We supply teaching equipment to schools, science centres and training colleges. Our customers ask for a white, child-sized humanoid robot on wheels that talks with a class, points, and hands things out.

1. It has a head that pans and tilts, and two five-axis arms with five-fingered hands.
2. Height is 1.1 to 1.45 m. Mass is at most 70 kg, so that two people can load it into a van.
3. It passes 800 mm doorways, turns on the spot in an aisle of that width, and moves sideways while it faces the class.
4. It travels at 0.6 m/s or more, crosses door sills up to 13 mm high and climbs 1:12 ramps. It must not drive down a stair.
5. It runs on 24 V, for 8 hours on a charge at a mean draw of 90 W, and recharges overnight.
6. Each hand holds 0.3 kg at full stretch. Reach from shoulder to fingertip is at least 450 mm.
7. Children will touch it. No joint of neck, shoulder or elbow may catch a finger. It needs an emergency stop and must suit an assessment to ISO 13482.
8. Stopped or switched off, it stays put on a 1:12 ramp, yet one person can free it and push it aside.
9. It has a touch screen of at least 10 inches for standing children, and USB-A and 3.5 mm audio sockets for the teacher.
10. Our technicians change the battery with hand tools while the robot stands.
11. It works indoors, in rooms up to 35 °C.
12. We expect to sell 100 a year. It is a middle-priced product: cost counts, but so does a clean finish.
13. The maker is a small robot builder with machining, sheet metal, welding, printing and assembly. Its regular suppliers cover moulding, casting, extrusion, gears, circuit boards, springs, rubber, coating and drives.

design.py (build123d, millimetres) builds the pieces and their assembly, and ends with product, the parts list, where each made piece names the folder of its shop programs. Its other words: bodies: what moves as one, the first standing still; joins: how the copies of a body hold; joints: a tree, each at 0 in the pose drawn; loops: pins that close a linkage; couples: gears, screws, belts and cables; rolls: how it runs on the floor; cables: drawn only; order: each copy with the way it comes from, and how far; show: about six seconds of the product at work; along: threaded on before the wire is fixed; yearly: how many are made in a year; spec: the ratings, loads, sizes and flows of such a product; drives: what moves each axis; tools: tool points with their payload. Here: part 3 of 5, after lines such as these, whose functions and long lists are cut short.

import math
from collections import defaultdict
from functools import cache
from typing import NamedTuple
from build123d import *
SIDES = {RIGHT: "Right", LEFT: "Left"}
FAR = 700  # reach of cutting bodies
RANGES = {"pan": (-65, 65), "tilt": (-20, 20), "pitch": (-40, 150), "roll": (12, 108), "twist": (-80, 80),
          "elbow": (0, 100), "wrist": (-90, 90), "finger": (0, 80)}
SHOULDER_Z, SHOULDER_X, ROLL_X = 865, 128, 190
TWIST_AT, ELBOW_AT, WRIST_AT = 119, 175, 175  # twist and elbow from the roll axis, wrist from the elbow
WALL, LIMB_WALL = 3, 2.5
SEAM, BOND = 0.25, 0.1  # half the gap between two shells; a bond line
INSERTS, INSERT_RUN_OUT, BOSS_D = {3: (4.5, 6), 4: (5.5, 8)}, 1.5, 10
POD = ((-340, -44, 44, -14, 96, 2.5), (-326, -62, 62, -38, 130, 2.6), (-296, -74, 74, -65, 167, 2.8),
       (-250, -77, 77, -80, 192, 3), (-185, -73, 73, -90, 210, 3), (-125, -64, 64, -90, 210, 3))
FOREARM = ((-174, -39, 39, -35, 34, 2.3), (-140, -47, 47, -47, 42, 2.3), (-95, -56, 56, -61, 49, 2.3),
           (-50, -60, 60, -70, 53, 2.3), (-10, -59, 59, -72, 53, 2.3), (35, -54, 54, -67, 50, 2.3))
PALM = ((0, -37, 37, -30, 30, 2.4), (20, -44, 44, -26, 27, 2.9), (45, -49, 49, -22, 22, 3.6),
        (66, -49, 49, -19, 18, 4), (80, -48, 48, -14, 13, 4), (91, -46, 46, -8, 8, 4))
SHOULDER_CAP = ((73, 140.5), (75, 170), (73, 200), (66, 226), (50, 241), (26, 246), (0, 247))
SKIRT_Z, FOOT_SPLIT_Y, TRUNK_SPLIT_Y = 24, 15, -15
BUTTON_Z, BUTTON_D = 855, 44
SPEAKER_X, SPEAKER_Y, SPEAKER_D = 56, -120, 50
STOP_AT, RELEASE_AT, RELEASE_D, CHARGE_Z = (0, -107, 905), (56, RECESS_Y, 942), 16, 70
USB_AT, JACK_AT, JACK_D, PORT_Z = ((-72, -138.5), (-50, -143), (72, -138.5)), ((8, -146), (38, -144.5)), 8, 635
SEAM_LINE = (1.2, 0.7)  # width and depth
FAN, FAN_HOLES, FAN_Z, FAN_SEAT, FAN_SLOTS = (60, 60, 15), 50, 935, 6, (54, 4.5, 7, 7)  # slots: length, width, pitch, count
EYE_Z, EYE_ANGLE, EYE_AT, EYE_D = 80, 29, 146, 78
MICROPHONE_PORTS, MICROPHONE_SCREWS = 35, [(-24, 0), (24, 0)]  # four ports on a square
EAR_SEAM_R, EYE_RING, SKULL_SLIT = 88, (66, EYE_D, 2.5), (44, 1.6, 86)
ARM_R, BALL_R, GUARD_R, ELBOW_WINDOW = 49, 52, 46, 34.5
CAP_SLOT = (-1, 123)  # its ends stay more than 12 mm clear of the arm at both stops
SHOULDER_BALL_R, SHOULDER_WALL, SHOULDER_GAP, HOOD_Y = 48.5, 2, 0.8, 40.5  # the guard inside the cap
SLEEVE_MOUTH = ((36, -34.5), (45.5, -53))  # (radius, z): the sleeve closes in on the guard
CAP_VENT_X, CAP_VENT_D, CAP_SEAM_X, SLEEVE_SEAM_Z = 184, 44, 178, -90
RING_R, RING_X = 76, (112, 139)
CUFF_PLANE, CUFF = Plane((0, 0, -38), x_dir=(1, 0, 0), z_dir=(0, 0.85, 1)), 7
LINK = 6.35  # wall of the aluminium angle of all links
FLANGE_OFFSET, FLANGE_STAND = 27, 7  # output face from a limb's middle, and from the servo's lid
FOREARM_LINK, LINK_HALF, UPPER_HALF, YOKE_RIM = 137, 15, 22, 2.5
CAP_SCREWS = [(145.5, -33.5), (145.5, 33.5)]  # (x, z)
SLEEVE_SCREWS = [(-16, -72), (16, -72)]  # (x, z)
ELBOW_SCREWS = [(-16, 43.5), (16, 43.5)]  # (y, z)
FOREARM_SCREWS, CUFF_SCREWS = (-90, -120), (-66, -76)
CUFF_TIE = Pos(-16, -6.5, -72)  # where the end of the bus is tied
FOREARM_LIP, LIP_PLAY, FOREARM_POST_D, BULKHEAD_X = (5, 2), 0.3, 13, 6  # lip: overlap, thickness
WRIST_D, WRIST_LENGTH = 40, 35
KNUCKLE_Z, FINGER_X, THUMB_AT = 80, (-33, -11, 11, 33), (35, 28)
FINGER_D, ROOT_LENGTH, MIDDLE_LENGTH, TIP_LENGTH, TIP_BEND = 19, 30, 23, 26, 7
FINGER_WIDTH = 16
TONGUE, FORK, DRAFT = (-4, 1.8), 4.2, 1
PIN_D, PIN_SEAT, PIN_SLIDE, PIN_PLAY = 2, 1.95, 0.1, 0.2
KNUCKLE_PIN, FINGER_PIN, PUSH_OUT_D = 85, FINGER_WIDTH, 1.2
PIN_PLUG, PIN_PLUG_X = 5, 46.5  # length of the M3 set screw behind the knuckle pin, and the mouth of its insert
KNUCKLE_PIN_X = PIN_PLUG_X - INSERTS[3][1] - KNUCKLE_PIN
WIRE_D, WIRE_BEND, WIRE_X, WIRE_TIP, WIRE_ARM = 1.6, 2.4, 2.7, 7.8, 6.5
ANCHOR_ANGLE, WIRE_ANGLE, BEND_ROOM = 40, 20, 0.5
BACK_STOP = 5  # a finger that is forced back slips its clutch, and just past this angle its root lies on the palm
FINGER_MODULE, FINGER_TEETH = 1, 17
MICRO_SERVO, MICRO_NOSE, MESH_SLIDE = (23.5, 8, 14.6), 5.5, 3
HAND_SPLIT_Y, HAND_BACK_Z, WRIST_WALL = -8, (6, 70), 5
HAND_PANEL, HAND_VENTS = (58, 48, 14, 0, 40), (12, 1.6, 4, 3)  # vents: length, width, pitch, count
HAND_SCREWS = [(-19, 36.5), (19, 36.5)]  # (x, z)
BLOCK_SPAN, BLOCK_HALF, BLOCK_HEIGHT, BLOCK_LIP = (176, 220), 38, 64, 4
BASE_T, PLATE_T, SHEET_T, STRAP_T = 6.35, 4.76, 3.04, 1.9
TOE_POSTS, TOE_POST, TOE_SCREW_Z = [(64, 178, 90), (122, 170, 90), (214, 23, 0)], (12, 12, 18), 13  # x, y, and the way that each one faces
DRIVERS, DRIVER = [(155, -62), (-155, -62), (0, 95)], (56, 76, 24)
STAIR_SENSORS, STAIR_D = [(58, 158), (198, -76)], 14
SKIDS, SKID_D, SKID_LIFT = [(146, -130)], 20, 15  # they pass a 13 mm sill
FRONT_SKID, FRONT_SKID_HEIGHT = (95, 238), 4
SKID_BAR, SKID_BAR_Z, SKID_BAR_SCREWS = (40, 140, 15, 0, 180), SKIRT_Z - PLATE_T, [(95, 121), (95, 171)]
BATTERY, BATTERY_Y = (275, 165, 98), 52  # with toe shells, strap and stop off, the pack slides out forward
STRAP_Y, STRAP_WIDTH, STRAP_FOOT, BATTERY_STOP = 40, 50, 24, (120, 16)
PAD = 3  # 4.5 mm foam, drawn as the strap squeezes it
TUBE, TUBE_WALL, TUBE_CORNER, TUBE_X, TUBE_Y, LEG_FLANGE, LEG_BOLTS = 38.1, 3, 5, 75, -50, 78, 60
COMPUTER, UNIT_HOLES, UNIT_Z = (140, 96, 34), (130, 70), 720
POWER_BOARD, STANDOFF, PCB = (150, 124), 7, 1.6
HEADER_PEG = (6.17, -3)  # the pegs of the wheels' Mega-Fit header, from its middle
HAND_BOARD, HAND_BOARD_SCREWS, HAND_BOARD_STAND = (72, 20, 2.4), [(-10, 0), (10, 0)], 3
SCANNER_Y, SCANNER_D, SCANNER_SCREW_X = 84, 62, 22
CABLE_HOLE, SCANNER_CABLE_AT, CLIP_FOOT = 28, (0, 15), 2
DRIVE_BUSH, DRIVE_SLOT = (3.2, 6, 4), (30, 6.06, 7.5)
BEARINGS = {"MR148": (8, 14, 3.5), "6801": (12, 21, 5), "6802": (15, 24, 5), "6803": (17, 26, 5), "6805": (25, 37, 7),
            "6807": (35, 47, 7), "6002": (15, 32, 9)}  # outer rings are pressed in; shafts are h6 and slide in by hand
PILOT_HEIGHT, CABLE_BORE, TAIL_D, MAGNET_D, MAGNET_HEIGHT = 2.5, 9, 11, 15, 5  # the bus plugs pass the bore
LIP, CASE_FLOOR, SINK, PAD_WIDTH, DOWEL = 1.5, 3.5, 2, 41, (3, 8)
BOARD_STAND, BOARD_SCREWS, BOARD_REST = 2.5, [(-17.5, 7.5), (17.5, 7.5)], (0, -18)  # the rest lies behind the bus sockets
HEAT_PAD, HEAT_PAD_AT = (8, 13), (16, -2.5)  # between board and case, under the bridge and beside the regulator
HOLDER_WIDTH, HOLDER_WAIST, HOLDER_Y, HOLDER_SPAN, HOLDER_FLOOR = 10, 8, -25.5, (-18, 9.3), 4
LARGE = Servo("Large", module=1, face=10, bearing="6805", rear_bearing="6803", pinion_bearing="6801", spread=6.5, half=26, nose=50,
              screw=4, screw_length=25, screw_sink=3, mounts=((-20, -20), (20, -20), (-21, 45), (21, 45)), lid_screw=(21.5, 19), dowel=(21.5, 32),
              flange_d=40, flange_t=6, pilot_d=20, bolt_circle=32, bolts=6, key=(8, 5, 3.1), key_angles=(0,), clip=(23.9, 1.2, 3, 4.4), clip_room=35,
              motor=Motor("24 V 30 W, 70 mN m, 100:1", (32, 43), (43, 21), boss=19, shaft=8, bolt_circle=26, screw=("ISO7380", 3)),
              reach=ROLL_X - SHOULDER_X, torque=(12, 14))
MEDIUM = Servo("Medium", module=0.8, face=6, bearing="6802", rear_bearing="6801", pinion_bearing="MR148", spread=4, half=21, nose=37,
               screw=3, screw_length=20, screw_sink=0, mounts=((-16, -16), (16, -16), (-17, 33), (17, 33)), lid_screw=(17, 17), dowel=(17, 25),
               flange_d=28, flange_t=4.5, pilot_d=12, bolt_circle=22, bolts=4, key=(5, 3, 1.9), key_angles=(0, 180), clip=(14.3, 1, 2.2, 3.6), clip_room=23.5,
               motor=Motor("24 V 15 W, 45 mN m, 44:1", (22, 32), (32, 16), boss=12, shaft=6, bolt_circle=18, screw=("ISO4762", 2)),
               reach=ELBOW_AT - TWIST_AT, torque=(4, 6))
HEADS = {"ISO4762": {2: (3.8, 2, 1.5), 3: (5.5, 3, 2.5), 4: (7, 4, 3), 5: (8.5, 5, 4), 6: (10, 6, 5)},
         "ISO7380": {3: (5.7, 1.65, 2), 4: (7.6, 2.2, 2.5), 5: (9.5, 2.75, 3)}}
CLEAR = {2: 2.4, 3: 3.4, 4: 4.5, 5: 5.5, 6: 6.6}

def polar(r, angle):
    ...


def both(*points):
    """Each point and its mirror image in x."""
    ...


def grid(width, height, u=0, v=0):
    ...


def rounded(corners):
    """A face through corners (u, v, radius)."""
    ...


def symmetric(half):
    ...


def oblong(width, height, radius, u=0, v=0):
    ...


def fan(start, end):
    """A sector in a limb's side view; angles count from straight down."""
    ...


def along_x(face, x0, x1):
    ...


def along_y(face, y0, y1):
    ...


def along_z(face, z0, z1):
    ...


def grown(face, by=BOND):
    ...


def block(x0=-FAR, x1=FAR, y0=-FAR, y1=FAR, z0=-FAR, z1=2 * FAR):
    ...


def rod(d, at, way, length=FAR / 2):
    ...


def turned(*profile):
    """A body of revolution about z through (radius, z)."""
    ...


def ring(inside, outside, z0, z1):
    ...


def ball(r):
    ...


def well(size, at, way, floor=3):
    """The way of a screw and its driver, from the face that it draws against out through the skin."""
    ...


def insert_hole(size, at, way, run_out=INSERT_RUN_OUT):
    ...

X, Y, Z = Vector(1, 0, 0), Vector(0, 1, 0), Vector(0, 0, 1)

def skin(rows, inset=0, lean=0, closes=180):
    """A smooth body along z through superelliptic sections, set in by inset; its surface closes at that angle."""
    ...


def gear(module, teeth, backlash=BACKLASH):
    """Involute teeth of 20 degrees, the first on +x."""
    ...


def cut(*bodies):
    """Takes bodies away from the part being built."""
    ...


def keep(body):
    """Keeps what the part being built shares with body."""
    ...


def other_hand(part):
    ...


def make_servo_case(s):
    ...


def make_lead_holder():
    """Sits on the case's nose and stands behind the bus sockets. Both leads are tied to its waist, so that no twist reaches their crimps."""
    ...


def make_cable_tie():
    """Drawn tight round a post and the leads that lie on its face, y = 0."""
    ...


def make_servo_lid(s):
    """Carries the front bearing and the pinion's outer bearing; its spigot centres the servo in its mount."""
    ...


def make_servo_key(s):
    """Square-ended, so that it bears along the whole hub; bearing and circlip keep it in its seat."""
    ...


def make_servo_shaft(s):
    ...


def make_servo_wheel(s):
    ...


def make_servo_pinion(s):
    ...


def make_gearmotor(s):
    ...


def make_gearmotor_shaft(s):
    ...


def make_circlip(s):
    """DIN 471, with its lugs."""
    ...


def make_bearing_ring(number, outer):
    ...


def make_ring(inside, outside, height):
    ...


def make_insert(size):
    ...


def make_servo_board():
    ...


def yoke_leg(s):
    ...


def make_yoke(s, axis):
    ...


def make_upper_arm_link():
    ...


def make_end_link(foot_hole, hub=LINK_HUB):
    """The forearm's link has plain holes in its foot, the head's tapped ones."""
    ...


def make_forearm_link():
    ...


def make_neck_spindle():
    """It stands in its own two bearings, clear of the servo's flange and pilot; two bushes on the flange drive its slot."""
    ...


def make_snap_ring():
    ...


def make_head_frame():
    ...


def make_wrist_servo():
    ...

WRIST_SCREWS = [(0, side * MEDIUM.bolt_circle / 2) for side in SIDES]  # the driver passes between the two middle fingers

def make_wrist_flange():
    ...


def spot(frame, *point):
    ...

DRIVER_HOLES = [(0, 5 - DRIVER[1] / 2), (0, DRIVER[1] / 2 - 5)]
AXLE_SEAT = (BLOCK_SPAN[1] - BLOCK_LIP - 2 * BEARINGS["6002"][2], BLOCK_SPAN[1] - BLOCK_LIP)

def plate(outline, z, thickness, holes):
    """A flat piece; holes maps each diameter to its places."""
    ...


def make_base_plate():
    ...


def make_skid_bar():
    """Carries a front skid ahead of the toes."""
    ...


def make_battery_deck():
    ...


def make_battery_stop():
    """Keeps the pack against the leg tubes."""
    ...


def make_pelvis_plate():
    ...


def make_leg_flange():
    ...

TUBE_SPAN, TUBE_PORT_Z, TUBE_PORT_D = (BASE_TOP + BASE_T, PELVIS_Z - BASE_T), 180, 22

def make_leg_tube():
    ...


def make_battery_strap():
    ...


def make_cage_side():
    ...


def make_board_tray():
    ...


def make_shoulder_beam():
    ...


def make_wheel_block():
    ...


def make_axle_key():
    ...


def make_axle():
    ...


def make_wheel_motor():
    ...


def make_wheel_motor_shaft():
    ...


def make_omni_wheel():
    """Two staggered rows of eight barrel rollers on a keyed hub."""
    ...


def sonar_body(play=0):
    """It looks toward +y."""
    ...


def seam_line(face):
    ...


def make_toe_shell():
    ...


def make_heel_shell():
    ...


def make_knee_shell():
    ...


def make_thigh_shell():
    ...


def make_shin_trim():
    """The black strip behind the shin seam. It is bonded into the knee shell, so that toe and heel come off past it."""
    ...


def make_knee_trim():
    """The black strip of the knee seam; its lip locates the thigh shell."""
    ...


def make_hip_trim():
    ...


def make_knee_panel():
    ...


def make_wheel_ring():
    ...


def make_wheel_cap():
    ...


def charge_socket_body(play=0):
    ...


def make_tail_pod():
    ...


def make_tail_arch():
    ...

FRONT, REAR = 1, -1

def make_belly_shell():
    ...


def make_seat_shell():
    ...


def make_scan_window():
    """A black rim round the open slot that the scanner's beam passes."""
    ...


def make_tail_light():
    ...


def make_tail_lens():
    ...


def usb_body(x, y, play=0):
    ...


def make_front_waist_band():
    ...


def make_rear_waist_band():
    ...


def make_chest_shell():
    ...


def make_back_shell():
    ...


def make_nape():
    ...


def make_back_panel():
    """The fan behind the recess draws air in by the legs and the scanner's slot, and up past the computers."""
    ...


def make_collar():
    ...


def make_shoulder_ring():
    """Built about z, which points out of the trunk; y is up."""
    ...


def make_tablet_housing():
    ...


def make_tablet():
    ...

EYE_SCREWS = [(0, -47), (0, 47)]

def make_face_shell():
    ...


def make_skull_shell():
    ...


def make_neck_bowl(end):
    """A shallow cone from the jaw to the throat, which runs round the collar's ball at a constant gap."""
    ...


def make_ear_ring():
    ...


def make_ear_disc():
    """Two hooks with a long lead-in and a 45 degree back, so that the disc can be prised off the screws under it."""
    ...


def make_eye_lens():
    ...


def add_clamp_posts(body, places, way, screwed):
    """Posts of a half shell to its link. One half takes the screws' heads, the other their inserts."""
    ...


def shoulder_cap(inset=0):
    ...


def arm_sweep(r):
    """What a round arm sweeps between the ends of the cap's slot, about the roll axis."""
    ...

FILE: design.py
@cache
def make_cap_half(front):
    """Built about the pitch axis, from the middle of the trunk. The slot is walled in, down to the guard."""
    plate, r, hood = FLANGE_STAND - FLANGE_OFFSET, ARM_R - 2, LARGE.half + YOKE_RIM + 0.4
    way, y, side = (Y, plate + SHOULDER_WALL, block(y0=SEAM)) if front else (-Y, plate - LINK, block(y1=-SEAM))
    with BuildPart() as wall:
        add(arm_sweep(r + SHOULDER_WALL))
        with BuildSketch(Plane.XZ):  # the wall ends square, where it comes near the guard or the sleeve's cheek
            add(fan(CAP_SLOT[1] + 90, CAP_SLOT[0] + 270))
            offset(amount=math.sqrt((SHOULDER_BALL_R + 1.5 if front else BALL_R + 1) ** 2 - r ** 2))
        extrude(amount=RING_R, both=True, mode=Mode.SUBTRACT)
        if front:
            cut(block(x1=0.4, y1=HOOD_Y + 0.4, z0=-hood, z1=hood), rod(LARGE.motor.can[0] + 1, (-LARGE.centres, 0, 0), Y))
        else:
            cut(block(x1=-22, y0=plate - LINK - 0.4, z0=-hood - 10, z1=hood + 10))
    with BuildPart() as half:
        add(shoulder_cap() & side)
        cut(shoulder_cap(LIMB_WALL) - Pos(ROLL_X, 0) * wall.part)
        cut(Pos(ROLL_X, 0) * arm_sweep(r))
        if front:
            cut(Plane((CAP_VENT_X, 0, 0), z_dir=Y) * ring(CAP_VENT_D - 3, CAP_VENT_D, 55, 80) - shoulder_cap(0.8))
            cut(*(along_y(oblong(2.4, 16, 1.1, CAP_VENT_X + x), 55, 80) for x in (-6, 0, 6)))
        else:
            cut(block(CAP_SEAM_X, CAP_SEAM_X + 2 * SEAM_LINE[0]) - shoulder_cap(SEAM_LINE[1]))
        add_clamp_posts(shoulder_cap(1), [(x, y, z) for x, z in CAP_SCREWS], way, front)
    return half.part


def make_shoulder_guard():
    """A ball round the roll axis that shuts the cap's slot, with a hood over the servo's motor end. The cap's screws clamp its ears."""
    plate, end = FLANGE_STAND - FLANGE_OFFSET, SHOULDER_CAP[0][1] - ROLL_X
    half, wall = LARGE.half + YOKE_RIM, SHOULDER_WALL
    leg = Pos(-LARGE.reach, 0) * Rot(0, 0, -90) * symmetric(yoke_leg(LARGE))
    with BuildPart() as guard:
        add([ball(SHOULDER_BALL_R) & block(y0=plate - LINK), block(end, 0, plate, HOOD_Y, -half, half)])
        add(along_y(oblong(10, 2 * CAP_SCREWS[1][1] + 9, 4, end + 5), plate, plate + wall))
        cut(ball(SHOULDER_BALL_R - wall))
        cut(block(x1=0, y0=plate, y1=HOOD_Y - wall, z0=wall - half, z1=half - wall))
        cut(along_y(grown(leg, 0.3), -FAR, plate), rod(LARGE.motor.can[0] + 1, (-LARGE.centres, 0, 0), Y))
        cut(*(rod(CLEAR[3], (x - ROLL_X, 0, z), -Y) for x, z in CAP_SCREWS))
    return guard.part


def sleeve(inset):
    """The upper arm: a tube that closes in on the shoulder guard, and behind the guard a cheek over the link's hub."""
    end, ((r0, z0), (r1, z1)) = 0.5 - TWIST_AT - inset, SLEEVE_MOUTH
    slope, back = (r1 - r0) / (z0 - z1), 1.3 * inset
    cone = turned((0, z0 + 6), (r0 - back - 6 * slope, z0 + 6), (r1 - back + 90 * slope, z1 - 90), (0, z1 - 90))
    with BuildPart() as body:
        with BuildSketch(Plane.XZ):
            with BuildLine():
                neck = polar(BALL_R - inset, -31)
                ThreePointArc((0, BALL_R - inset), (BALL_R - inset, 0), neck)
                Spline(neck, (r1 - inset, -76), (ARM_R - inset, end))
                Polyline((ARM_R - inset, end), (0, end), (0, BALL_R - inset))
            make_face()
        revolve(axis=Axis.Z)
        cut(block(y0=-FLANGE_OFFSET - inset) - cone)
    return body.part


@cache
def make_sleeve_half(front):
    way, y = (Y, -FLANGE_OFFSET) if front else (-Y, -FLANGE_OFFSET - LINK)
    with BuildPart() as half:
        add((sleeve(0) & (block(y0=SEAM) if front else block(y1=-SEAM))) - sleeve(LIMB_WALL))
        cut(ball(SHOULDER_BALL_R + SHOULDER_GAP))
        cut(block(-UPPER_HALF - 0.4, UPPER_HALF + 0.4, -FLANGE_OFFSET - LINK - 0.4, 0, SLEEVE_MOUTH[1][1], 0))
        cut(block(z0=SLEEVE_SEAM_Z, z1=SLEEVE_SEAM_Z + SEAM_LINE[0]) - sleeve(SEAM_LINE[1]))
        add_clamp_posts(sleeve(1), [(x, y, z) for x, z in SLEEVE_SCREWS], way, front)
    return half.part


def capsule(r, length):
    """A round-ended bar from the origin up z."""
    with BuildPart() as body:
        with BuildSketch(Plane.YZ):
            with BuildLine():
                ThreePointArc((0, -r), polar(r, -45), (r, 0))
                Polyline((r, 0), (r, length), (0, length), (0, -r))
            make_face()
        revolve(axis=Axis.Z)
    return body.part


def make_elbow_half(screwed):
    way, x = (X, FLANGE_STAND - FLANGE_OFFSET) if screwed else (-X, FLANGE_STAND - FLANGE_OFFSET - LINK)
    with BuildPart() as half:
        add((capsule(ARM_R, MEDIUM.reach - 0.5) & (block(x0=SEAM) if screwed else block(x1=-SEAM))) - capsule(ARM_R - LIMB_WALL, 60))
        cut(along_x(fan(-72, 132), -ELBOW_WINDOW, ELBOW_WINDOW))
        add_clamp_posts(capsule(ARM_R - 1, 60), [(x, y, z) for y, z in ELBOW_SCREWS], way, screwed)
    return half.part


def make_elbow_guard():
    """Shuts the elbow's window; its raised rim is bonded into the cover."""
    outer, rim, inner = (Rot(0, 90, 0) * Solid.make_sphere(r).rotate(Axis.Z, 180) for r in (GUARD_R, ARM_R - LIMB_WALL - BOND, GUARD_R - LIMB_WALL))
    with BuildPart() as guard:
        add([outer & block(1.5 - FLANGE_OFFSET, ELBOW_WINDOW), rim & block(ELBOW_WINDOW, ELBOW_WINDOW + 6)])
        cut(inner)
        keep(along_x(fan(-78, 136), -FAR, FAR))
    return guard.part


def make_cuff():
    """The grey slanted end of the forearm, hollowed for the elbow at its full bend."""
    bent = Rot(-RANGES["elbow"][1], 0, 0)
    lid = skin(FOREARM) & CUFF_PLANE * block(z0=SEAM - CUFF, z1=0)
    with BuildPart() as cuff:
        add(lid)
        fillet(cuff.faces().filter_by(GeomType.PLANE).sort_by(Axis((0, 0, 0), CUFF_PLANE.z_dir))[-1].edges(), 2.5)
        add(bent * capsule(ARM_R + 4, 100) & skin(FOREARM, LIMB_WALL + 0.4) & CUFF_PLANE * block(z1=-3))
        add(along_x(oblong(20, 38, 4, 0, -63), -FLANGE_OFFSET, 3 - FLANGE_OFFSET))
        cut(bent * capsule(ARM_R + 1.5, 100))
        cut(rod(11, (-22, 0, -56), -X, 6))  # way for the cable
        add(CUFF_TIE * block(2 - FLANGE_OFFSET - CUFF_TIE.position.X, HOLDER_WAIST / 2, -WALL, 0, -5, 5))
        cut(CUFF_TIE * block(-HOLDER_WAIST / 2 - 1.5, -HOLDER_WAIST / 2, -WALL, 0, -1.5, 1.5))
        cut(block(-FLANGE_OFFSET - LINK - 0.4, -FLANGE_OFFSET, -LINK_HALF - 0.4, LINK_HALF + 0.4), *(rod(CLEAR[3], (0, 0, z), -X, 30) for z in CUFF_SCREWS))
    return cuff.part


def forearm_lip():
    """Runs round the inside of the shell's seam and reaches into the cover."""
    overlap, thickness = FOREARM_LIP
    with BuildPart() as lip:
        add(skin(FOREARM, 1, closes=0) & block(-overlap, -SEAM))
        add(skin(FOREARM, LIMB_WALL + LIP_PLAY, closes=0) & block(-SEAM, overlap))
        cut(skin(FOREARM, LIMB_WALL + LIP_PLAY + thickness, closes=0))
        cut(Rot(-RANGES["elbow"][1], 0, 0) * capsule(ARM_R + 5, 100))
    return lip.part


def make_forearm_half(screwed):
    """Each post stands in a bulkhead. The shell's bulkheads straddle the link; the cover's leave a way for the cables, and a web joins them."""
    way, x = (X, -FLANGE_OFFSET) if screwed else (-X, -FLANGE_OFFSET - LINK)
    outer, middle, inner = (skin(FOREARM, inset, closes=180 * screwed) for inset in (0, 1, LIMB_WALL))
    posts, t, r = [(x, 0, z) for z in FOREARM_SCREWS], LIMB_WALL / 2, FOREARM_POST_D / 2
    with BuildPart() as ribs:
        if screwed:
            add([block(x0=BULKHEAD_X, z0=z - t, z1=z + t) for z in FOREARM_SCREWS])
            add(block(BULKHEAD_X, FAR, -t, t, *sorted(FOREARM_SCREWS)))
            add([Plane(at, z_dir=way) * turned((0, 0), (4.5, 0), (4.5, 7), (r, BULKHEAD_X - x - 2), (r, 100), (0, 100)) for at in posts])
        else:
            add([block(x1=-FLANGE_OFFSET, z0=z - t, z1=z + t) for z in FOREARM_SCREWS])
            cut(block(x0=x, y0=-LINK_HALF - LIP_PLAY, y1=LINK_HALF + LIP_PLAY))
            add([rod(FOREARM_POST_D, at, way, 100) for at in posts])
        keep(middle)
    with BuildPart() as half:
        add((outer & (block(x0=SEAM) if screwed else block(x1=-SEAM))) - inner)
        add([ribs.part] if screwed else [ribs.part, forearm_lip()])
        split(bisect_by=CUFF_PLANE.offset(-CUFF - SEAM), keep=Keep.BOTTOM)
        cut(rod(WRIST_D + 1, Z * -FOREARM_LINK, -Z), *(well(3, at, way) if screwed else insert_hole(3, at, way) for at in posts))
    return half.part


# ---------------------------------------------------------------- hands

WIRE_ANCHOR = Vector(0, *polar(WIRE_ARM, 180 - ANCHOR_ANGLE))  # in the palm, from the knuckle
WIRE_EYE = Vector(0, *polar(WIRE_ARM, WIRE_ANGLE))  # in the fingertip, from its joint
WIRE_SPAN = (Z * ROOT_LENGTH + WIRE_EYE - WIRE_ANCHOR).length

def digits(side):
    """Each digit's knuckle, which way its servo lies from the pinion, and on which level."""
    names = ("index", "middle", "ring", "little")[::side]
    found = {name: (Pos(x, 0, KNUCKLE_Z), 1 if x < 0 else -1, 1 if x == FINGER_X[1] else -1) for name, x in zip(names, FINGER_X)}
    return {"thumb": (Pos(-side * THUMB_AT[0], 0, THUMB_AT[1]) * Rot(0, -90 * side, 0), -side, -1), **found}


def micro_servo_frame(way, level):
    """From a knuckle to the middle of its pinion; the servo lies toward +x."""
    y = level * MICRO_SERVO[1] / 2
    return Pos(sum(TONGUE) / 2, y, -math.sqrt((FINGER_MODULE * FINGER_TEETH) ** 2 - y * y)) * Rot(0, 0, 90 - 90 * way)


PINION_HALF = (TONGUE[1] - TONGUE[0]) / 2


def micro_servo_body(play=0, slide=0):
    length, width, height = MICRO_SERVO
    x = PINION_HALF + 0.5
    return block(x - 5 * play, x + height + play, -width / 2, width / 2, MICRO_NOSE - length - slide, MICRO_NOSE + play)


def make_finger_servo():
    with BuildPart() as case:
        add(micro_servo_body())
        cut(rod(4.06, (0, 0, 0), X, 10.1))
    return case.part


def make_finger_pinion():
    with BuildPart() as pinion:
        add([along_x(gear(FINGER_MODULE, FINGER_TEETH, 0.12), -PINION_HALF, PINION_HALF), rod(4, (0, 0, 0), X, 10)])
    return pinion.part


ROOT_BARREL = (FINGER_D / 2 + 1.5, ROOT_LENGTH - FINGER_D / 2 - 0.3)


def wire_slot(reach=30):
    """The lane of the link through a finger's root, drafted toward the palm side."""
    spread = (reach + 5) * math.tan(math.radians(DRAFT))
    return along_z(rounded(((TONGUE[1], -5, 0), (FORK - 0.4, -5, 0), (FORK - 0.4 + spread, reach, 0), (TONGUE[1] - spread, reach, 0))), *ROOT_BARREL)


def make_finger_root():
    r, half, (low, high) = FINGER_D / 2, FINGER_WIDTH / 2, ROOT_BARREL
    tongue, flank = Plane.YZ * symmetric(((4, 0, 0), (8, r, 0), (8, ROOT_LENGTH + 8, 7.9))), Plane.YZ.offset(TONGUE[0])
    pocket = oblong(13, high - low - 3.6, 1.5, 0, (low + high) / 2)
    recesses = {0: symmetric(((5.4, -5.4, 5.3), (5.4, low, 1))), ROOT_LENGTH: symmetric(((6.2, high, 1), (6.2, ROOT_LENGTH + 6.2, 6.1)))}
    with BuildPart() as root:
        add(turned((0, low - 1), (r - 2.2, low - 1), (r, low + 1.2), (r, high - 1.2), (r - 2.2, high + 1), (0, high + 1)))
        keep(along_y(rounded(((0, low, 0), (half, low + 0.2, 0), (half, high - 0.2, 0), (0, high, 0), (-half, high - 0.2, 0), (-half, low + 0.2, 0))), -12, 12))
        add(along_x(gear(FINGER_MODULE, FINGER_TEETH, 0.12), *TONGUE))
        for x in TONGUE:
            extrude(tongue, abs(x), dir=X * math.copysign(1, x), taper=DRAFT)
        extrude(Plane.YZ.offset(-half) * pocket, half - 0.4, taper=DRAFT, mode=Mode.SUBTRACT)
        extrude(Plane.YZ.offset(half) * pocket, -2.2, mode=Mode.SUBTRACT)
        for z, recess in recesses.items():
            extrude(flank * recess, 3.8, taper=DRAFT, mode=Mode.SUBTRACT)
            add(flank * Pos(0, z) * turned((0, 0), (2.9, 0), (3, 3.8), (0, 3.8)))
        cut(wire_slot(), *(rod(PIN_D + PIN_PLAY, (-r, 0, z), X) for z in recesses))
    return root.part


def anchor_hole():
    return rod(WIRE_D + 0.2, WIRE_ANCHOR, X, WIRE_TIP + 0.6) + rod(WIRE_D + 1.4, WIRE_ANCHOR, X, FORK + BEND_ROOM + 0.2)


def fingertip_core(reach=30):
    """The fork of a fingertip and the hollow behind it."""
    r, slope = FINGER_D / 2, math.tan(math.radians(DRAFT))
    mouth, floor = FORK + reach * slope, FORK - r * slope + 0.1
    fork = along_y(rounded(((mouth + BEND_ROOM, -reach, 0), (floor + BEND_ROOM, r, 0), (-floor, r, 0), (-mouth, -reach, 0))), -r - 1, r + 1)
    ends = [Pos(0, 0, r) * oblong(8, 14, 3), Pos(0, 2, MIDDLE_LENGTH + TIP_LENGTH - 4) * oblong(7.2, 9, 2.5)]
    return fork + Solid.make_loft([end.outer_wire() for end in ends], ruled=True)


def make_fingertip():
    r = FINGER_D / 2
    nail = Pos(0, 0, MIDDLE_LENGTH) * Rot(-TIP_BEND, 0, 0)
    with BuildPart() as tip:
        add(capsule(r, MIDDLE_LENGTH))
        fillet(tip.edges().sort_by(Axis.Z)[-1], 2)
        add(nail * Pos(0, 0, TIP_LENGTH - r + 1) * Rot(180, 0, 0) * capsule(r - 1.2, TIP_LENGTH - r + 4))
        keep(block(-FINGER_WIDTH / 2, FINGER_WIDTH / 2))
        cut(fingertip_core(), rod(PIN_SEAT, (-FINGER_D, 0, 0), X), rod(WIRE_D + 0.2, WIRE_EYE, X))
    return tip.part


def make_finger_link():
    with BuildPart() as link:
        with BuildLine():
            FilletPolyline((WIRE_TIP, 0, 0), (WIRE_X, 0, 0), (WIRE_X, 0, WIRE_SPAN), (WIRE_TIP, 0, WIRE_SPAN), radius=WIRE_BEND)
        with BuildSketch(Plane.YZ.offset(WIRE_TIP)):
            Circle(WIRE_D / 2)
        sweep()
    return link.part


def make_pin(length, d=PIN_D):
    with BuildPart() as pin:
        Cylinder(d / 2, length, align=(Align.CENTER, Align.CENTER, Align.MIN))
        chamfer(pin.edges().filter_by(GeomType.CIRCLE), 0.1 * d)
    return pin.part


def make_set_screw(d, length):
    with BuildPart() as screw:
        add(Pos(0, 0, -length) * make_pin(length, d))
        with BuildSketch():
            RegularPolygon(d / 4, 6, major_radius=False)
        extrude(amount=-0.4 * d, mode=Mode.SUBTRACT)
    return screw.part


def thumb_keeper(side, play=0):
    """The tab of the hand's back that keeps the thumb's pin in its bore."""
    x, z = -side * THUMB_AT[0], THUMB_AT[1] - FINGER_PIN / 2 - BOND
    return block(x - 2 - play, x + 2 + play, HAND_SPLIT_Y - 1, PIN_D + play, z - 3 - play, z + play)


def finger_room(knuckle, way, level):
    """What a finger and its pinion sweep."""
    r = FINGER_D / 2 + 0.5
    pinion = micro_servo_frame(way, level).position
    stop = Rot(BACK_STOP, 0, 0) * block(y1=-2, z1=ROOT_BARREL[0])
    swing = (along_x(fan(38, 222), -r, r) & block(-r, r, -r, 45, -12, 45)) - stop
    return [knuckle * room for room in (swing - rod(2 * r + 1, (-FINGER_D, 0, 0), X), block(-FORK, FORK, -20, r + 4, -r, 20),
                                        block(-FORK, FORK, -r - 4, pinion.Y + r, pinion.Z - r - MESH_SLIDE, 1 - r))]


def hand_back_room(play=0):
    return block(y1=HAND_SPLIT_Y, z0=HAND_BACK_Z[0] - play, z1=HAND_BACK_Z[1] + play)


def make_palm(side):
    with BuildPart() as rooms:
        for knuckle, way, level in digits(side).values():
            pocket = knuckle * micro_servo_frame(way, level) * micro_servo_body(0.1, MESH_SLIDE)
            add([*finger_room(knuckle, way, level), pocket, Pos(0, -MICRO_SERVO[1]) * pocket, knuckle * anchor_hole()])
        for end, way in (((KNUCKLE_PIN_X, 0, KNUCKLE_Z), X), ((-side * THUMB_AT[0], 0, THUMB_AT[1] + FINGER_PIN / 2), -Z)):
            add([rod(PIN_D + PIN_SLIDE, end, way), rod(PUSH_OUT_D, end, -way, 18)])  # each pin slides in dry to a shoulder, and a wire pushes it out
        add([rod(INSERTS[3][0] + BOND, (KNUCKLE_PIN_X + KNUCKLE_PIN, 0, KNUCKLE_Z), X), thumb_keeper(side, PIN_PLAY)])
        add([rod(MEDIUM.pilot_d + 0.2, (0, 0, 0), Z, PILOT_HEIGHT + 0.3), *(well(3, (x, y, 0), Z, WRIST_WALL) for x, y in WRIST_SCREWS)])
        add([rod(CABLE_BORE, (0, 0, 0), Z, 9), block(-7, 7, -9, 9, 7, 44), block(-26, 26, -9, -3, 40.5, 44), block(-33, 33, -9, 0, 50, 69)])  # ways for the leads
        add([insert_hole(3, (x, HAND_SPLIT_Y, z), Y) for x, z in HAND_SCREWS])
    with BuildPart() as palm:
        add(skin(PALM) - hand_back_room(SEAM))
        cut(rooms.part)
    return palm.part


def make_hand_back(side):
    tail, (length, width, pitch, count) = MICRO_NOSE - MICRO_SERVO[0], HAND_VENTS
    with BuildPart() as back:
        add(skin(PALM) & hand_back_room())
        cut(*(room for digit in digits(side).values() for room in finger_room(*digit)))
        for knuckle, way, level in digits(side).values():
            wedge = (micro_servo_frame(way, level) * Pos(10.5, 0, tail)).position  # holds the servo in mesh
            add(knuckle * block(wedge.X - 3, wedge.X + 3, HAND_SPLIT_Y - 1, wedge.Y + 2, wedge.Z - MESH_SLIDE + 0.2, wedge.Z - 0.05))
        add(thumb_keeper(side))
        cut(*(well(3, (x, HAND_SPLIT_Y, z), -Y, 5) for x, z in HAND_SCREWS), along_z(oblong(7, MEDIUM.bolt_circle + 7, 3), WRIST_WALL, WRIST_WALL + 4))
        lines = [seam_line(oblong(*HAND_PANEL)), *(at * oblong(width, length, 0.7, 0, 30) for at in GridLocations(pitch, 0, count, 1))]
        cut(*(along_y(line, -FAR, HAND_SPLIT_Y) - skin(PALM, SEAM_LINE[1]) for line in lines))
    return back.part


# ---------------------------------------------------------------- electrics

def make_box(size, radius=3):
    with BuildPart() as box:
        extrude(oblong(*size[:2], radius), size[2])
    return box.part


def make_flanged_unit(size, holes, hole_d, body):
    """A finned case on a 2 mm mounting plate."""
    with BuildPart() as unit:
        extrude(oblong(*size[:2], 3), 2)
        extrude(oblong(*body, 3), size[2])
        cut(*(rod(hole_d, (x, y, 0), Z) for x, y in holes))
        cut(*(block(x - 2, x + 2, z0=size[2] - 5) for x in range(8 - body[0] // 2, body[0] // 2 - 4, 10)))
    return unit.part


def make_power_board():
    x, y = POWER_PLUGS["wheels"]
    return plate(oblong(*POWER_BOARD, 3), 0, PCB, {3.2: grid(*UNIT_HOLES), 3: [(x + u, y + v) for u, v in both(HEADER_PEG)]})


def make_hand_converter():
    return plate(oblong(*HAND_BOARD[:2], 2), 0, HAND_BOARD[2], {3.2: HAND_BOARD_SCREWS})


def make_turned_unit(*profile):
    with BuildPart() as unit:
        add(turned((0, profile[0][1]), *profile, (0, profile[-1][1])))
    return unit.part


def make_cable_bush(hole, length, barbed):
    """A barbed bush has four fingers that catch behind a wall of that length."""
    r, end = hole / 2 - 0.05, -length - 0.2
    foot = [(r - 1.2, end - 2.5), (r - 0.5, end - 2.5), (r + 0.6, end), (r, end)] if barbed else [(r - 1.2, -length), (r, -length)]
    with BuildPart() as bush:
        add(turned(*foot, (r, 0), (r + 2, 0), (r + 2, 1.2), (r - 0.5, 1.2), (r - 1.2, 0.5)))
        if barbed:
            cut(*(Rot(0, 0, angle) * block(-1, 1, z1=0) for angle in (45, 135)))
    return bush.part


def make_cable_clip(d):
    """The cable runs along y."""
    with BuildPart() as clip:
        extrude(oblong(14, 14, 2), CLIP_FOOT)
        add(rod(d + 2.4, (0, -4, CLIP_FOOT + d / 2), Y, 8))
        cut(rod(d, (0, -8, CLIP_FOOT + d / 2 - 0.1), Y), block(-0.35 * d, 0.35 * d, z0=CLIP_FOOT + d / 2))
    return clip.part


def make_scanner():
    with BuildPart() as scanner:
        add([rod(SCANNER_D, (0, 0, 0), -Z, 16), rod(SCANNER_D - 10, (0, 0, 0), -Z, 34)])
        cut(*(rod(4, (x, 0, 0), -Z, 8) for x, in both((SCANNER_SCREW_X,))))
    return scanner.part


def make_sonar():
    with BuildPart() as sonar:
        add(sonar_body())
        cut(*(rod(11, (x, 0, 0), -Y, 6) for x in (-14, 14)))
    return sonar.part


def make_charge_socket():
    with BuildPart() as socket:
        add(charge_socket_body())
        cut(Plane((0, POD[0][0] - 2, CHARGE_Z + 5), z_dir=Y) * ring(12, 20, 0, 10))
    return socket.part


def make_usb_socket():
    with BuildPart() as socket:
        add(usb_body(0, 0))
        cut(along_y(oblong(12.5, 5.1, 0, 0, PORT_Z), 0, 9))  # USB type A
    return socket.part


def make_eye_display():
    with BuildPart() as display:
        extrude(oblong(16, 104, 6), -2)
        add([rod(EYE_D - 7, (0, 0, 0), Z, 6), rod(EYE_D, (0, 0, 0), -Z, 5)])
        cut(*(rod(CLEAR[3], (x, y, 0), -Z) for x, y in EYE_SCREWS))
    return display.part


def make_microphone_ring():
    """Each microphone has a rubber boot that seals on its port."""
    with BuildPart() as array:
        add(ring(28, 60, 0, 2))
        add([rod(7, at, Z, 8) for at in grid(MICROPHONE_PORTS, MICROPHONE_PORTS)])
        cut(*(rod(CLEAR[3], at, Z) for at in MICROPHONE_SCREWS))
    return array.part


def make_fan():
    with BuildPart() as frame:
        extrude(oblong(*FAN[:2], 4), FAN[2])
        cut(ring(26, FAN[0] - 3, 0, FAN[2]), *(rod(CLEAR[3], at, Z) for at in grid(FAN_HOLES, FAN_HOLES)))
        with Locations((0, 0, FAN[2] / 2)), PolarLocations(20.5, 7):
            Box(17.5, 1.2, 13, rotation=(35, 0, 0))
    return frame.part


def make_toe_post():
    """z out of the face that the toe shell draws against, y up."""
    width, depth, height = TOE_POST
    with BuildPart() as post:
        add(block(-width / 2, width / 2, -TOE_SCREW_Z, height - TOE_SCREW_Z, -depth, 0))
        cut(rod(4, (0, 0, 0), -Z), rod(4, (0, -TOE_SCREW_Z, -depth / 2), Y, 8))
    return post.part


# ---------------------------------------------------------------- list of pieces

WHITE, BLACK, GREY, BLUE = "#f2f2f5 paint", "#121316 paint", "#9a9ea8 paint", "#2f74d8 plastic"
ALUMINIUM, STEEL = "aluminium 6061-T6", "mild steel S235"
MAKERS, PIECES = {}, {}


def made(name, make, *sizes, material="resin", finish=WHITE, **more):
    MAKERS[name] = lambda: make(*sizes)
    PIECES[name] = {"folder": name.lower().replace(" ", "_"), "material": material, "finish": finish, **more}


def made_pair(name, make, *sizes, **more):
    made(f"Right {name}", make, *sizes, **more)
    made(f"Left {name}", lambda: other_hand(make(*sizes)), **more)


def bought(name, sold_as, make, *sizes, **more):
    MAKERS[name] = lambda: make(*sizes)
    PIECES[name] = {"bought": sold_as, **more}


def threads(d, places, z0, z1):
    return [{"male": False, "d": d, "pitch": {2: 0.4, 3: 0.5, 4: 0.7}[d], "from": [x, y, z0], "to": [x, y, z1]} for x, y in places]


def make_screw(standard, d, length):
    head, height, key = HEADS[standard][d]
    point = [(0.38 * d, -length), (d / 2, 0.12 * d - length)]
    crown = {"ISO4762": (0.9, 0.45), "ISO7380": (0.3, 0.26)}[standard]
    with BuildPart() as screw:
        add(turned((0, -length), *point, (d / 2, 0), (head / 2, 0), (head / 2, crown[0] * height), (crown[1] * head, height), (0, height)))
        with BuildSketch(Plane.XY.offset(height)):
            RegularPolygon(key / 2, 6, major_radius=False)
        extrude(amount=-height / 2, mode=Mode.SUBTRACT)
    return screw.part


for s, axis, grams, shaft_grams in ((LARGE, "roll", 300, 12), (MEDIUM, "elbow", 125, 4)):
    gearmotor = f"flat brushless motor {s.motor.can[0]} mm with Hall sensors, on a {s.motor.gearhead[0]} mm planetary gearhead, {s.motor.rating}"
    made(f"{s.name} servo case", make_servo_case, s, material=ALUMINIUM, finish="aluminium")
    made(f"{s.name} servo lid", make_servo_lid, s, material=ALUMINIUM, finish="aluminium")
    made(f"{s.name} servo shaft", make_servo_shaft, s, material="steel C45", finish="blackened steel")
    made(f"{s.name} servo wheel", make_servo_wheel, s, material="alloy steel 42CrMo4", finish="steel")
    made(f"{s.name} servo pinion", make_servo_pinion, s, material="alloy steel 42CrMo4", finish="steel")
    made(f"{s.name} yoke", make_yoke, s, axis, material=ALUMINIUM, finish="aluminium")
    bought(f"{s.name} gearmotor", gearmotor, make_gearmotor, s, finish="steel", grams=grams,
           threads=threads(s.motor.screw[1], s.motor.holes, s.levels.back, s.levels.back - 6))
    bought(f"{s.name} gearmotor shaft", gearmotor, make_gearmotor_shaft, s, finish="steel", grams=shaft_grams)
    bought(f"{s.name} key", f"parallel key DIN 6885-3 B {s.key[0]}x{s.key[1]}x{s.hub:g}", make_servo_key, s, material="steel C45", finish="steel")
    bought(f"{s.name} circlip", f"circlip DIN 471 {BEARINGS[s.bearing][0]}x{s.clip[1]}", make_circlip, s,
           material="spring steel", finish="blackened steel", flexible=True)
for number in BEARINGS:
    sold_as = "thin-section ball bearing {}, {} x {} x {}".format(number, *BEARINGS[number]) if number in ("MR148", "6807") else f"BEARING {number}"
    bought(f"Bearing {number} inner ring", sold_as, make_bearing_ring, number, False, material="bearing steel 100Cr6", finish="steel")
    bought(f"Bearing {number} outer ring", sold_as, make_bearing_ring, number, True, material="bearing steel 100Cr6", finish="steel")
bought("Lid dowel", "ISO2338 3x8", make_pin, *DOWEL[::-1])
bought("Spindle snap ring", "snap ring SW 35 for shafts", make_snap_ring, material="spring steel", finish="blackened steel", flexible=True)
bought("Drive bush", "ground steel spacer 6 x 3.2 x 4", make_ring, *DRIVE_BUSH, material="steel C45", finish="steel")
bought("Encoder magnet", f"sintered NdFeB ring magnet N45H, {MAGNET_D} x {TAIL_D} x {MAGNET_HEIGHT}, magnetised across",  # 1.33 T: 45 to 116 mT at the sensor
       make_ring, TAIL_D + 0.06, MAGNET_D, MAGNET_HEIGHT, finish="nickel", grams=3)
bought("Thermal pad", "self-adhesive soft silicone thermal pad {} x {} x 3, 5 W/mK".format(*HEAT_PAD),  # drawn as the board squeezes it
       make_box, (*HEAT_PAD, BOARD_STAND), 0, material="silicone", finish="grey rubber")
made("Lead holder", make_lead_holder, finish="black plastic")
bought("Cable tie", "nylon cable tie 2.5 x 100", make_cable_tie, material="PA6", finish="white plastic", flexible=True)
for size, (outside, length) in INSERTS.items():
    bought(f"Insert M{size}", f"knurled brass insert for bonding, M{size}, {outside} x {length}", make_insert, size,
           material="brass C360", finish="brass", threads=threads(size, [(0, 0)], 0, -length))
made("Servo board", make_servo_board, material="FR4", finish="green plastic")
made("Power board", make_power_board, material="FR4", finish="green plastic")
made("Hand converter", make_hand_converter, material="FR4", finish="green plastic")

made("Upper arm link", make_upper_arm_link, material=ALUMINIUM, finish="aluminium")
made("Forearm link", make_forearm_link, material=ALUMINIUM, finish="aluminium")
made("Head link", make_end_link, 3, material=ALUMINIUM, finish="aluminium")
made("Neck yoke", make_yoke, MEDIUM, "tilt", material=ALUMINIUM, finish="aluminium")
made("Neck spindle", make_neck_spindle, material=ALUMINIUM, finish="aluminium")
made("Head frame", make_head_frame, material="aluminium 5052-H32", finish="aluminium")
made("Shoulder beam", make_shoulder_beam, material=ALUMINIUM, finish="aluminium")
made("Wheel block", make_wheel_block, material=ALUMINIUM, finish="aluminium")
made("Axle", make_axle, material="steel C45", finish="blackened steel")
SLEEVE = (27, BEARINGS["6002"][1] - 0.2, AXLE_SEAT[0] - BLOCK_SPAN[0] - 2)
made("Bearing sleeve", make_ring, *SLEEVE, material=ALUMINIUM, finish="aluminium")
for name, make in (("Base plate", make_base_plate), ("Battery deck", make_battery_deck), ("Pelvis plate", make_pelvis_plate),
                   ("Leg flange", make_leg_flange), ("Leg tube", make_leg_tube), ("Battery strap", make_battery_strap),
                   ("Battery stop", make_battery_stop), ("Board tray", make_board_tray)):
    made(name, make, material=STEEL, finish="black paint" if name in ("Base plate", "Battery deck") else "zinc steel")
made("Skid bar", make_skid_bar, material=STEEL, finish="black paint")
made_pair("cage side", make_cage_side, material=STEEL, finish="zinc steel")

made_pair("toe shell", make_toe_shell)
made_pair("heel shell", make_heel_shell)
made_pair("knee shell", make_knee_shell)
made_pair("thigh shell", make_thigh_shell)
made_pair("shin trim", make_shin_trim, finish=BLACK)
made_pair("knee trim", make_knee_trim, finish=BLACK)
made_pair("hip trim", make_hip_trim, finish=BLACK)
made_pair("knee panel", make_knee_panel, finish=BLACK)
made("Wheel cap", make_wheel_cap)
made("Wheel ring", make_wheel_ring, finish="#45a8ea plastic")
made("Tail pod", make_tail_pod)
made("Tail arch", make_tail_arch, finish="#1a2648 plastic")
made("Belly shell", make_belly_shell)
made("Seat shell", make_seat_shell)
made("Scan window", make_scan_window, finish="#121316 plastic")
made("Tail light", make_tail_light, finish=BLACK)
made("Tail lens", make_tail_lens, finish="#8d9396 plastic")
made("Front waist band", make_front_waist_band, finish=BLACK)
made("Rear waist band", make_rear_waist_band, finish=BLACK)
made("Chest shell", make_chest_shell)
made("Back shell", make_back_shell)
made("Nape", make_nape)
made("Back panel", make_back_panel, finish=BLACK)
made("Collar", make_collar, finish=BLACK)
made("Shoulder ring", make_shoulder_ring, finish=BLACK)
made("Tablet housing", make_tablet_housing)
made("Face shell", make_face_shell)
made("Skull shell", make_skull_shell)
made("Front neck bowl", make_neck_bowl, FRONT, finish=BLACK)
made("Rear neck bowl", make_neck_bowl, REAR, finish=BLACK)
made("Ear ring", make_ear_ring, finish=BLUE)
made("Ear disc", make_ear_disc)
made("Eye lens", make_eye_lens, material="acrylic", finish="#4a90e0 plastic")
made("Eye ring", make_ring, *EYE_RING, finish="#45a8ea plastic")
made_pair("cap front", make_cap_half, True)
made_pair("cap rear", make_cap_half, False)
made("Shoulder guard", make_shoulder_guard)
made_pair("sleeve front", make_sleeve_half, True)
made_pair("sleeve rear", make_sleeve_half, False)
made("Elbow cover", make_elbow_half, True)
made("Elbow shell", make_elbow_half, False)
made("Elbow guard", make_elbow_guard, finish="#24262c paint")
made("Cuff", make_cuff, finish=GREY)
made("Forearm cover", make_forearm_half, True)
made("Forearm shell", make_forearm_half, False)
for side, hand in SIDES.items():
    made(f"{hand} palm", make_palm, side, finish="#b9bcc3 paint")
    made(f"{hand} hand back", make_hand_back, side)
made("Finger root", make_finger_root, material="acetal (POM)", finish="#f2f2f5 plastic")
made("Fingertip", make_fingertip, material="ABS", finish="#f2f2f5 plastic")
made("Finger link", make_finger_link, material="stainless spring steel 301", finish="stainless steel")

WRIST_SERVO = "hollow-shaft bus servo 24 V 5 W, 200:1, with its own bearings, end stops and absolute encoder"
FINGER_SERVO = "micro bus servo 6 V 2 W, 250:1, 0.28 N m, with steel gears, a 0.35 N m overload clutch and a 17-tooth pinion"
WHEEL_MOTOR = "brushless gear motor 52 mm, 24 V 60 W, 30:1, with encoder and spring-applied 0.15 N m brake"
bought("Wrist servo", WRIST_SERVO, make_wrist_servo, finish="black plastic", grams=95,
       threads=threads(3, MEDIUM.flange_holes, FOREARM_LINK - WRIST_AT, FOREARM_LINK - WRIST_AT + 7))
bought("Wrist flange", WRIST_SERVO, make_wrist_flange, finish="aluminium", grams=20, threads=threads(3, WRIST_SCREWS, 0, -7))
bought("Finger servo", FINGER_SERVO, make_finger_servo, finish="black plastic", grams=8)
bought("Finger pinion", FINGER_SERVO, make_finger_pinion, finish="white plastic", grams=2)
bought("Finger pin", f"knurled hinge pin 2 x {FINGER_PIN}", make_pin, FINGER_PIN,
       material="stainless steel 304", finish="steel")
bought("Knuckle pin", f"ground stainless shaft 2 x {KNUCKLE_PIN}", make_pin, KNUCKLE_PIN, material="stainless steel 304", finish="steel")
bought("Knuckle set screw", f"ISO4026 M3x{PIN_PLUG}", make_set_screw, 3, PIN_PLUG)
bought("Wheel motor", WHEEL_MOTOR, make_wheel_motor, finish="black paint", grams=1350)
bought("Wheel motor shaft", WHEEL_MOTOR, make_wheel_motor_shaft, finish="steel", grams=28)
bought("Omni wheel", "double omni wheel 127 x 38, 60 kg, polyurethane rollers, 12 mm keyed hub", make_omni_wheel, finish="black rubber", grams=850)
bought("Axle key", "parallel key DIN 6885 A 4x4x20", make_axle_key, material="steel C45", finish="steel")
bought("Axle washer", "washer DIN 440 M5, 18 x 2", make_ring, CLEAR[5], 18, 2, material=STEEL, finish="zinc steel")
bought("Battery", "LiFePO4 battery pack 24 V 30 Ah with protection board, thermistor and 30 A fuse", make_box, BATTERY, 6, finish="#27519c plastic", grams=8000)
bought("Battery pad", "self-adhesive foam pad 230 x 50 x 4.5", make_box, (230, STRAP_WIDTH, PAD), material="foam", finish="black rubber")
bought("Wheel driver", "brushless motor driver 24 V 10 A, RS-485, with doubled 2.5 mm2 terminals, brake output, brake release feed and five powered sensor inputs",
       make_flanged_unit, DRIVER, DRIVER_HOLES, CLEAR[4], (56, 54), finish="black paint", grams=140)
for name, sold_as in (("Interaction computer", "fanless computer 12 V 15 W with wireless and audio amplifier"),
                      ("Navigation computer", "fanless computer 12 V 10 W with inertial unit and four RS-485 ports")):
    bought(name, sold_as, make_flanged_unit, COMPUTER, grid(*UNIT_HOLES), CLEAR[3], (116, 96), finish="dark grey paint", grams=560)
bought("Board spacer", f"nylon spacer 6 x 3.2 x {STANDOFF}", make_ring, 3.2, 6, STANDOFF, material="PA6", finish="white plastic")
for name, hole, wall in (("Waist bush", CABLE_HOLE, BASE_T + 2 * PLATE_T), ("Pelvis bush", CABLE_HOLE, PLATE_T), ("Leg bush", TUBE_PORT_D, TUBE_WALL)):
    bought(name, f"snap-in nylon cable bush {hole} x {wall:.0f}", make_cable_bush, hole, wall, True, material="PA6", finish="black plastic", flexible=True)
for name, hole, length in (("Ear bush", 8, 3), ("Medium pilot bush", MEDIUM.pilot_d, 3.5), ("Large pilot bush", LARGE.pilot_d, 3.5)):
    bought(name, f"flanged nylon cable bush {hole} x {length}", make_cable_bush, hole, length, False, material="PA6", finish="black plastic")
for size in (5, 6, 8):
    bought(f"Cable clip {size}", f"self-adhesive nylon cable clip for {size} mm cable", make_cable_clip, size, material="PA6", finish="black plastic")
bought("Converter spacer", f"nylon spacer 6 x 3.2 x {HAND_BOARD_STAND}", make_ring, 3.2, 6, HAND_BOARD_STAND, material="PA6", finish="white plastic")
bought("Laser scanner", "laser scanner 905 nm 12 V 2 W", make_scanner, finish="black plastic", grams=170, threads=threads(4, both((SCANNER_SCREW_X, 0)), 0, -8))
bought("Sonar", "ultrasonic range sensor 5 V", make_sonar, finish="#c9ccd2 plastic", grams=12)
bought("Stair sensor", "infrared time-of-flight floor sensor 5 V, 1.2 m", make_turned_unit,
       (STAIR_D / 2, -BASE_T), (STAIR_D / 2, 0), (STAIR_D / 2 + 2, 0), (STAIR_D / 2 + 2, 8), finish="black plastic", grams=5)
bought("Anti-tip skid", f"nylon glide {SKID_D} x {SKIRT_Z - SKID_LIFT} with M6 stud", make_turned_unit,
       (SKID_D / 2 - 3, SKID_LIFT), (SKID_D / 2, SKID_LIFT + 3), (SKID_D / 2, SKIRT_Z), (3, SKIRT_Z), (3, SKIRT_Z + 6), material="PA6", finish="black plastic",
       threads=[{"male": True, "d": 6, "pitch": 1, "from": [0, 0, SKIRT_Z], "to": [0, 0, SKIRT_Z + 6]}])
bought("Front skid", f"nylon glide {SKID_D} x {FRONT_SKID_HEIGHT} with M6 stud, cut flush with its bar", make_turned_unit,
       (SKID_D / 2 - 3, SKID_BAR_Z - FRONT_SKID_HEIGHT), (SKID_D / 2, SKID_BAR_Z - FRONT_SKID_HEIGHT + 3), (SKID_D / 2, SKID_BAR_Z), (3, SKID_BAR_Z), (3, SKIRT_Z),
       material="PA6", finish="black plastic",
       threads=[{"male": True, "d": 6, "pitch": 1, "from": [0, 0, SKID_BAR_Z], "to": [0, 0, SKIRT_Z]}])
bought("Toe post", "steel mounting block 12 x 12 x 18 with two M4 threads", make_toe_post, material=STEEL, finish="zinc steel",
       threads=[*threads(4, [(0, 0)], 0, -TOE_POST[1]),
                {"male": False, "d": 4, "pitch": 0.7, "from": [0, -TOE_SCREW_Z, -TOE_POST[1] / 2], "to": [0, 8 - TOE_SCREW_Z, -TOE_POST[1] / 2]}])
bought("Fan", "fan 60 x 60 x 15, 12 V 1.5 W", make_fan, finish="black plastic", grams=40)
bought("Charge socket", "charging socket 29 V 5 A, two poles", make_charge_socket, finish="black plastic", grams=30)
bought("USB socket", "panel socket USB A", make_usb_socket, finish="steel", grams=5)
bought("Audio socket", "panel socket for a 3.5 mm jack", make_ring, 3.6, JACK_D, 16, finish="nickel", grams=3)
bought("Power button", "latching push switch 24 V 10 A, 22 mm, with 44 mm cap", make_turned_unit, (11, -22), (11, 0), (BUTTON_D / 2, 0), (BUTTON_D / 2, 4), (BUTTON_D / 2 - 3, 6),
       finish="black plastic", grams=30, threads=[{"male": True, "d": 22, "pitch": 1, "from": [0, 0, 0], "to": [0, 0, -12]}])
bought("Power button nut", "panel nut M22x1", make_ring, 22, 27, 3, finish="black plastic", grams=2,
       threads=[{"male": False, "d": 22, "pitch": 1, "from": [0, 0, 0], "to": [0, 0, 3]}])
bought("Stop button", "emergency stop switch 24 V 3 A, 16 mm, two break contacts", make_turned_unit, (8, -24), (8, 0), (10, 0), (10, 4), (15, 5), (15, 9), (10, 11),
       finish="#c2305a plastic", grams=20, threads=[{"male": True, "d": 16, "pitch": 1, "from": [0, 0, 0], "to": [0, 0, -10]}])

bought("Stop button nut", "panel nut M16x1", make_ring, 16, 21, 3, finish="black plastic", grams=1,
       threads=[{"male": False, "d": 16, "pitch": 1, "from": [0, 0, 0], "to": [0, 0, 3]}])
bought("Release button", "momentary push switch 24 V 3 A, 16 mm, one make contact", make_turned_unit,
       (RELEASE_D / 2, -20), (RELEASE_D / 2, 0), (10, 0), (9, 2), (6.5, 2), (6.5, 3.5),
       finish="steel", grams=12, threads=[{"male": True, "d": RELEASE_D, "pitch": 1, "from": [0, 0, 0], "to": [0, 0, -10]}])
bought("Loudspeaker", "loudspeaker 50 mm 4 ohm 5 W", make_turned_unit, (SPEAKER_D / 2, 0), (SPEAKER_D / 2, 3), (14, 13), (14, 24), finish="black paint", grams=70)
bought("Tablet", "touch display 11.6 inch 12 V 6 W with camera", make_tablet, finish="#1b1e26 plastic", grams=620)
bought("Eye display", "round display 2.8 inch 5 V 0.5 W", make_eye_display, finish="black plastic", grams=35)
bought("Camera", "USB camera 5 V, wide-angle lens in an 8 mm barrel", make_turned_unit, (8, -31), (8, -26), (4, -26), (4, -4), (2, 0), finish="black plastic", grams=10)
bought("Microphone ring", "four-microphone array 5 V with rubber boots and USB hub", make_microphone_ring, finish="green plastic", grams=30)
bought("Ear lamp", "LED ring 5 V 0.5 W, 108 mm", make_ring, 94, 108, 2.5, finish="white plastic", grams=8)


# ---------------------------------------------------------------- placing, joining and order of assembly

PLACES, BODIES = defaultdict(list), defaultdict(list, base=[])
JOINS, JOINTS, COUPLES, LOOPS, DRIVES, TOOLS, CABLES = [], [], [], [], [], [], []
HERE = Location()


def put(piece, place=HERE, body="base"):
    """Places a copy and gives its name."""
    PLACES[piece].append(place)
    BODIES[body].append(f"{piece}-{len(PLACES[piece])}")
    return BODIES[body][-1]


def copies(piece):
    shape = MAKERS[piece]()
    return [place * shape for place in PLACES[piece]]


def heading(frame, way):
    return spot(frame, *way) - frame.position


def step(what, way=Z, travel=120, frame=HERE):
    return {"put": [what] if isinstance(what, str) else list(what), "from": heading(frame, way), "travel": travel}


def moves(what, *path, frame=HERE):
    return {"put": [what] if isinstance(what, str) else list(what), "path": [heading(frame, move) for move in path]}


def group(name, first, *steps):
    return {"group": name, "steps": [{"put": [first]}, *steps]}


def joined(copy, to, how="glue"):
    JOINS.append([copy, to, how])
    return copy


def screws(standard, d, length, places, way, frame=HERE, body="base", sunk=0):
    """The step that drives screws whose heads bear at places and look toward way."""
    size = f"M{d}x{length}"
    name = {"ISO4762": "Cap screw ", "ISO7380": "Button screw "}[standard] + size
    bought(name, f"{standard} {size}", make_screw, standard, d, length)
    return step([put(name, frame * Plane(at, z_dir=way).location, body) for at in places], way, length + sunk + 2, frame)


def inserts(host, d, places, way, frame=HERE, body="base"):
    """The step that bonds inserts into a printed piece, flush at places, with their mouths toward way."""
    return step([joined(put(f"Insert M{d}", frame * Plane(at, z_dir=way).location, body), host) for at in places], way, INSERTS[d][1] + 2, frame)
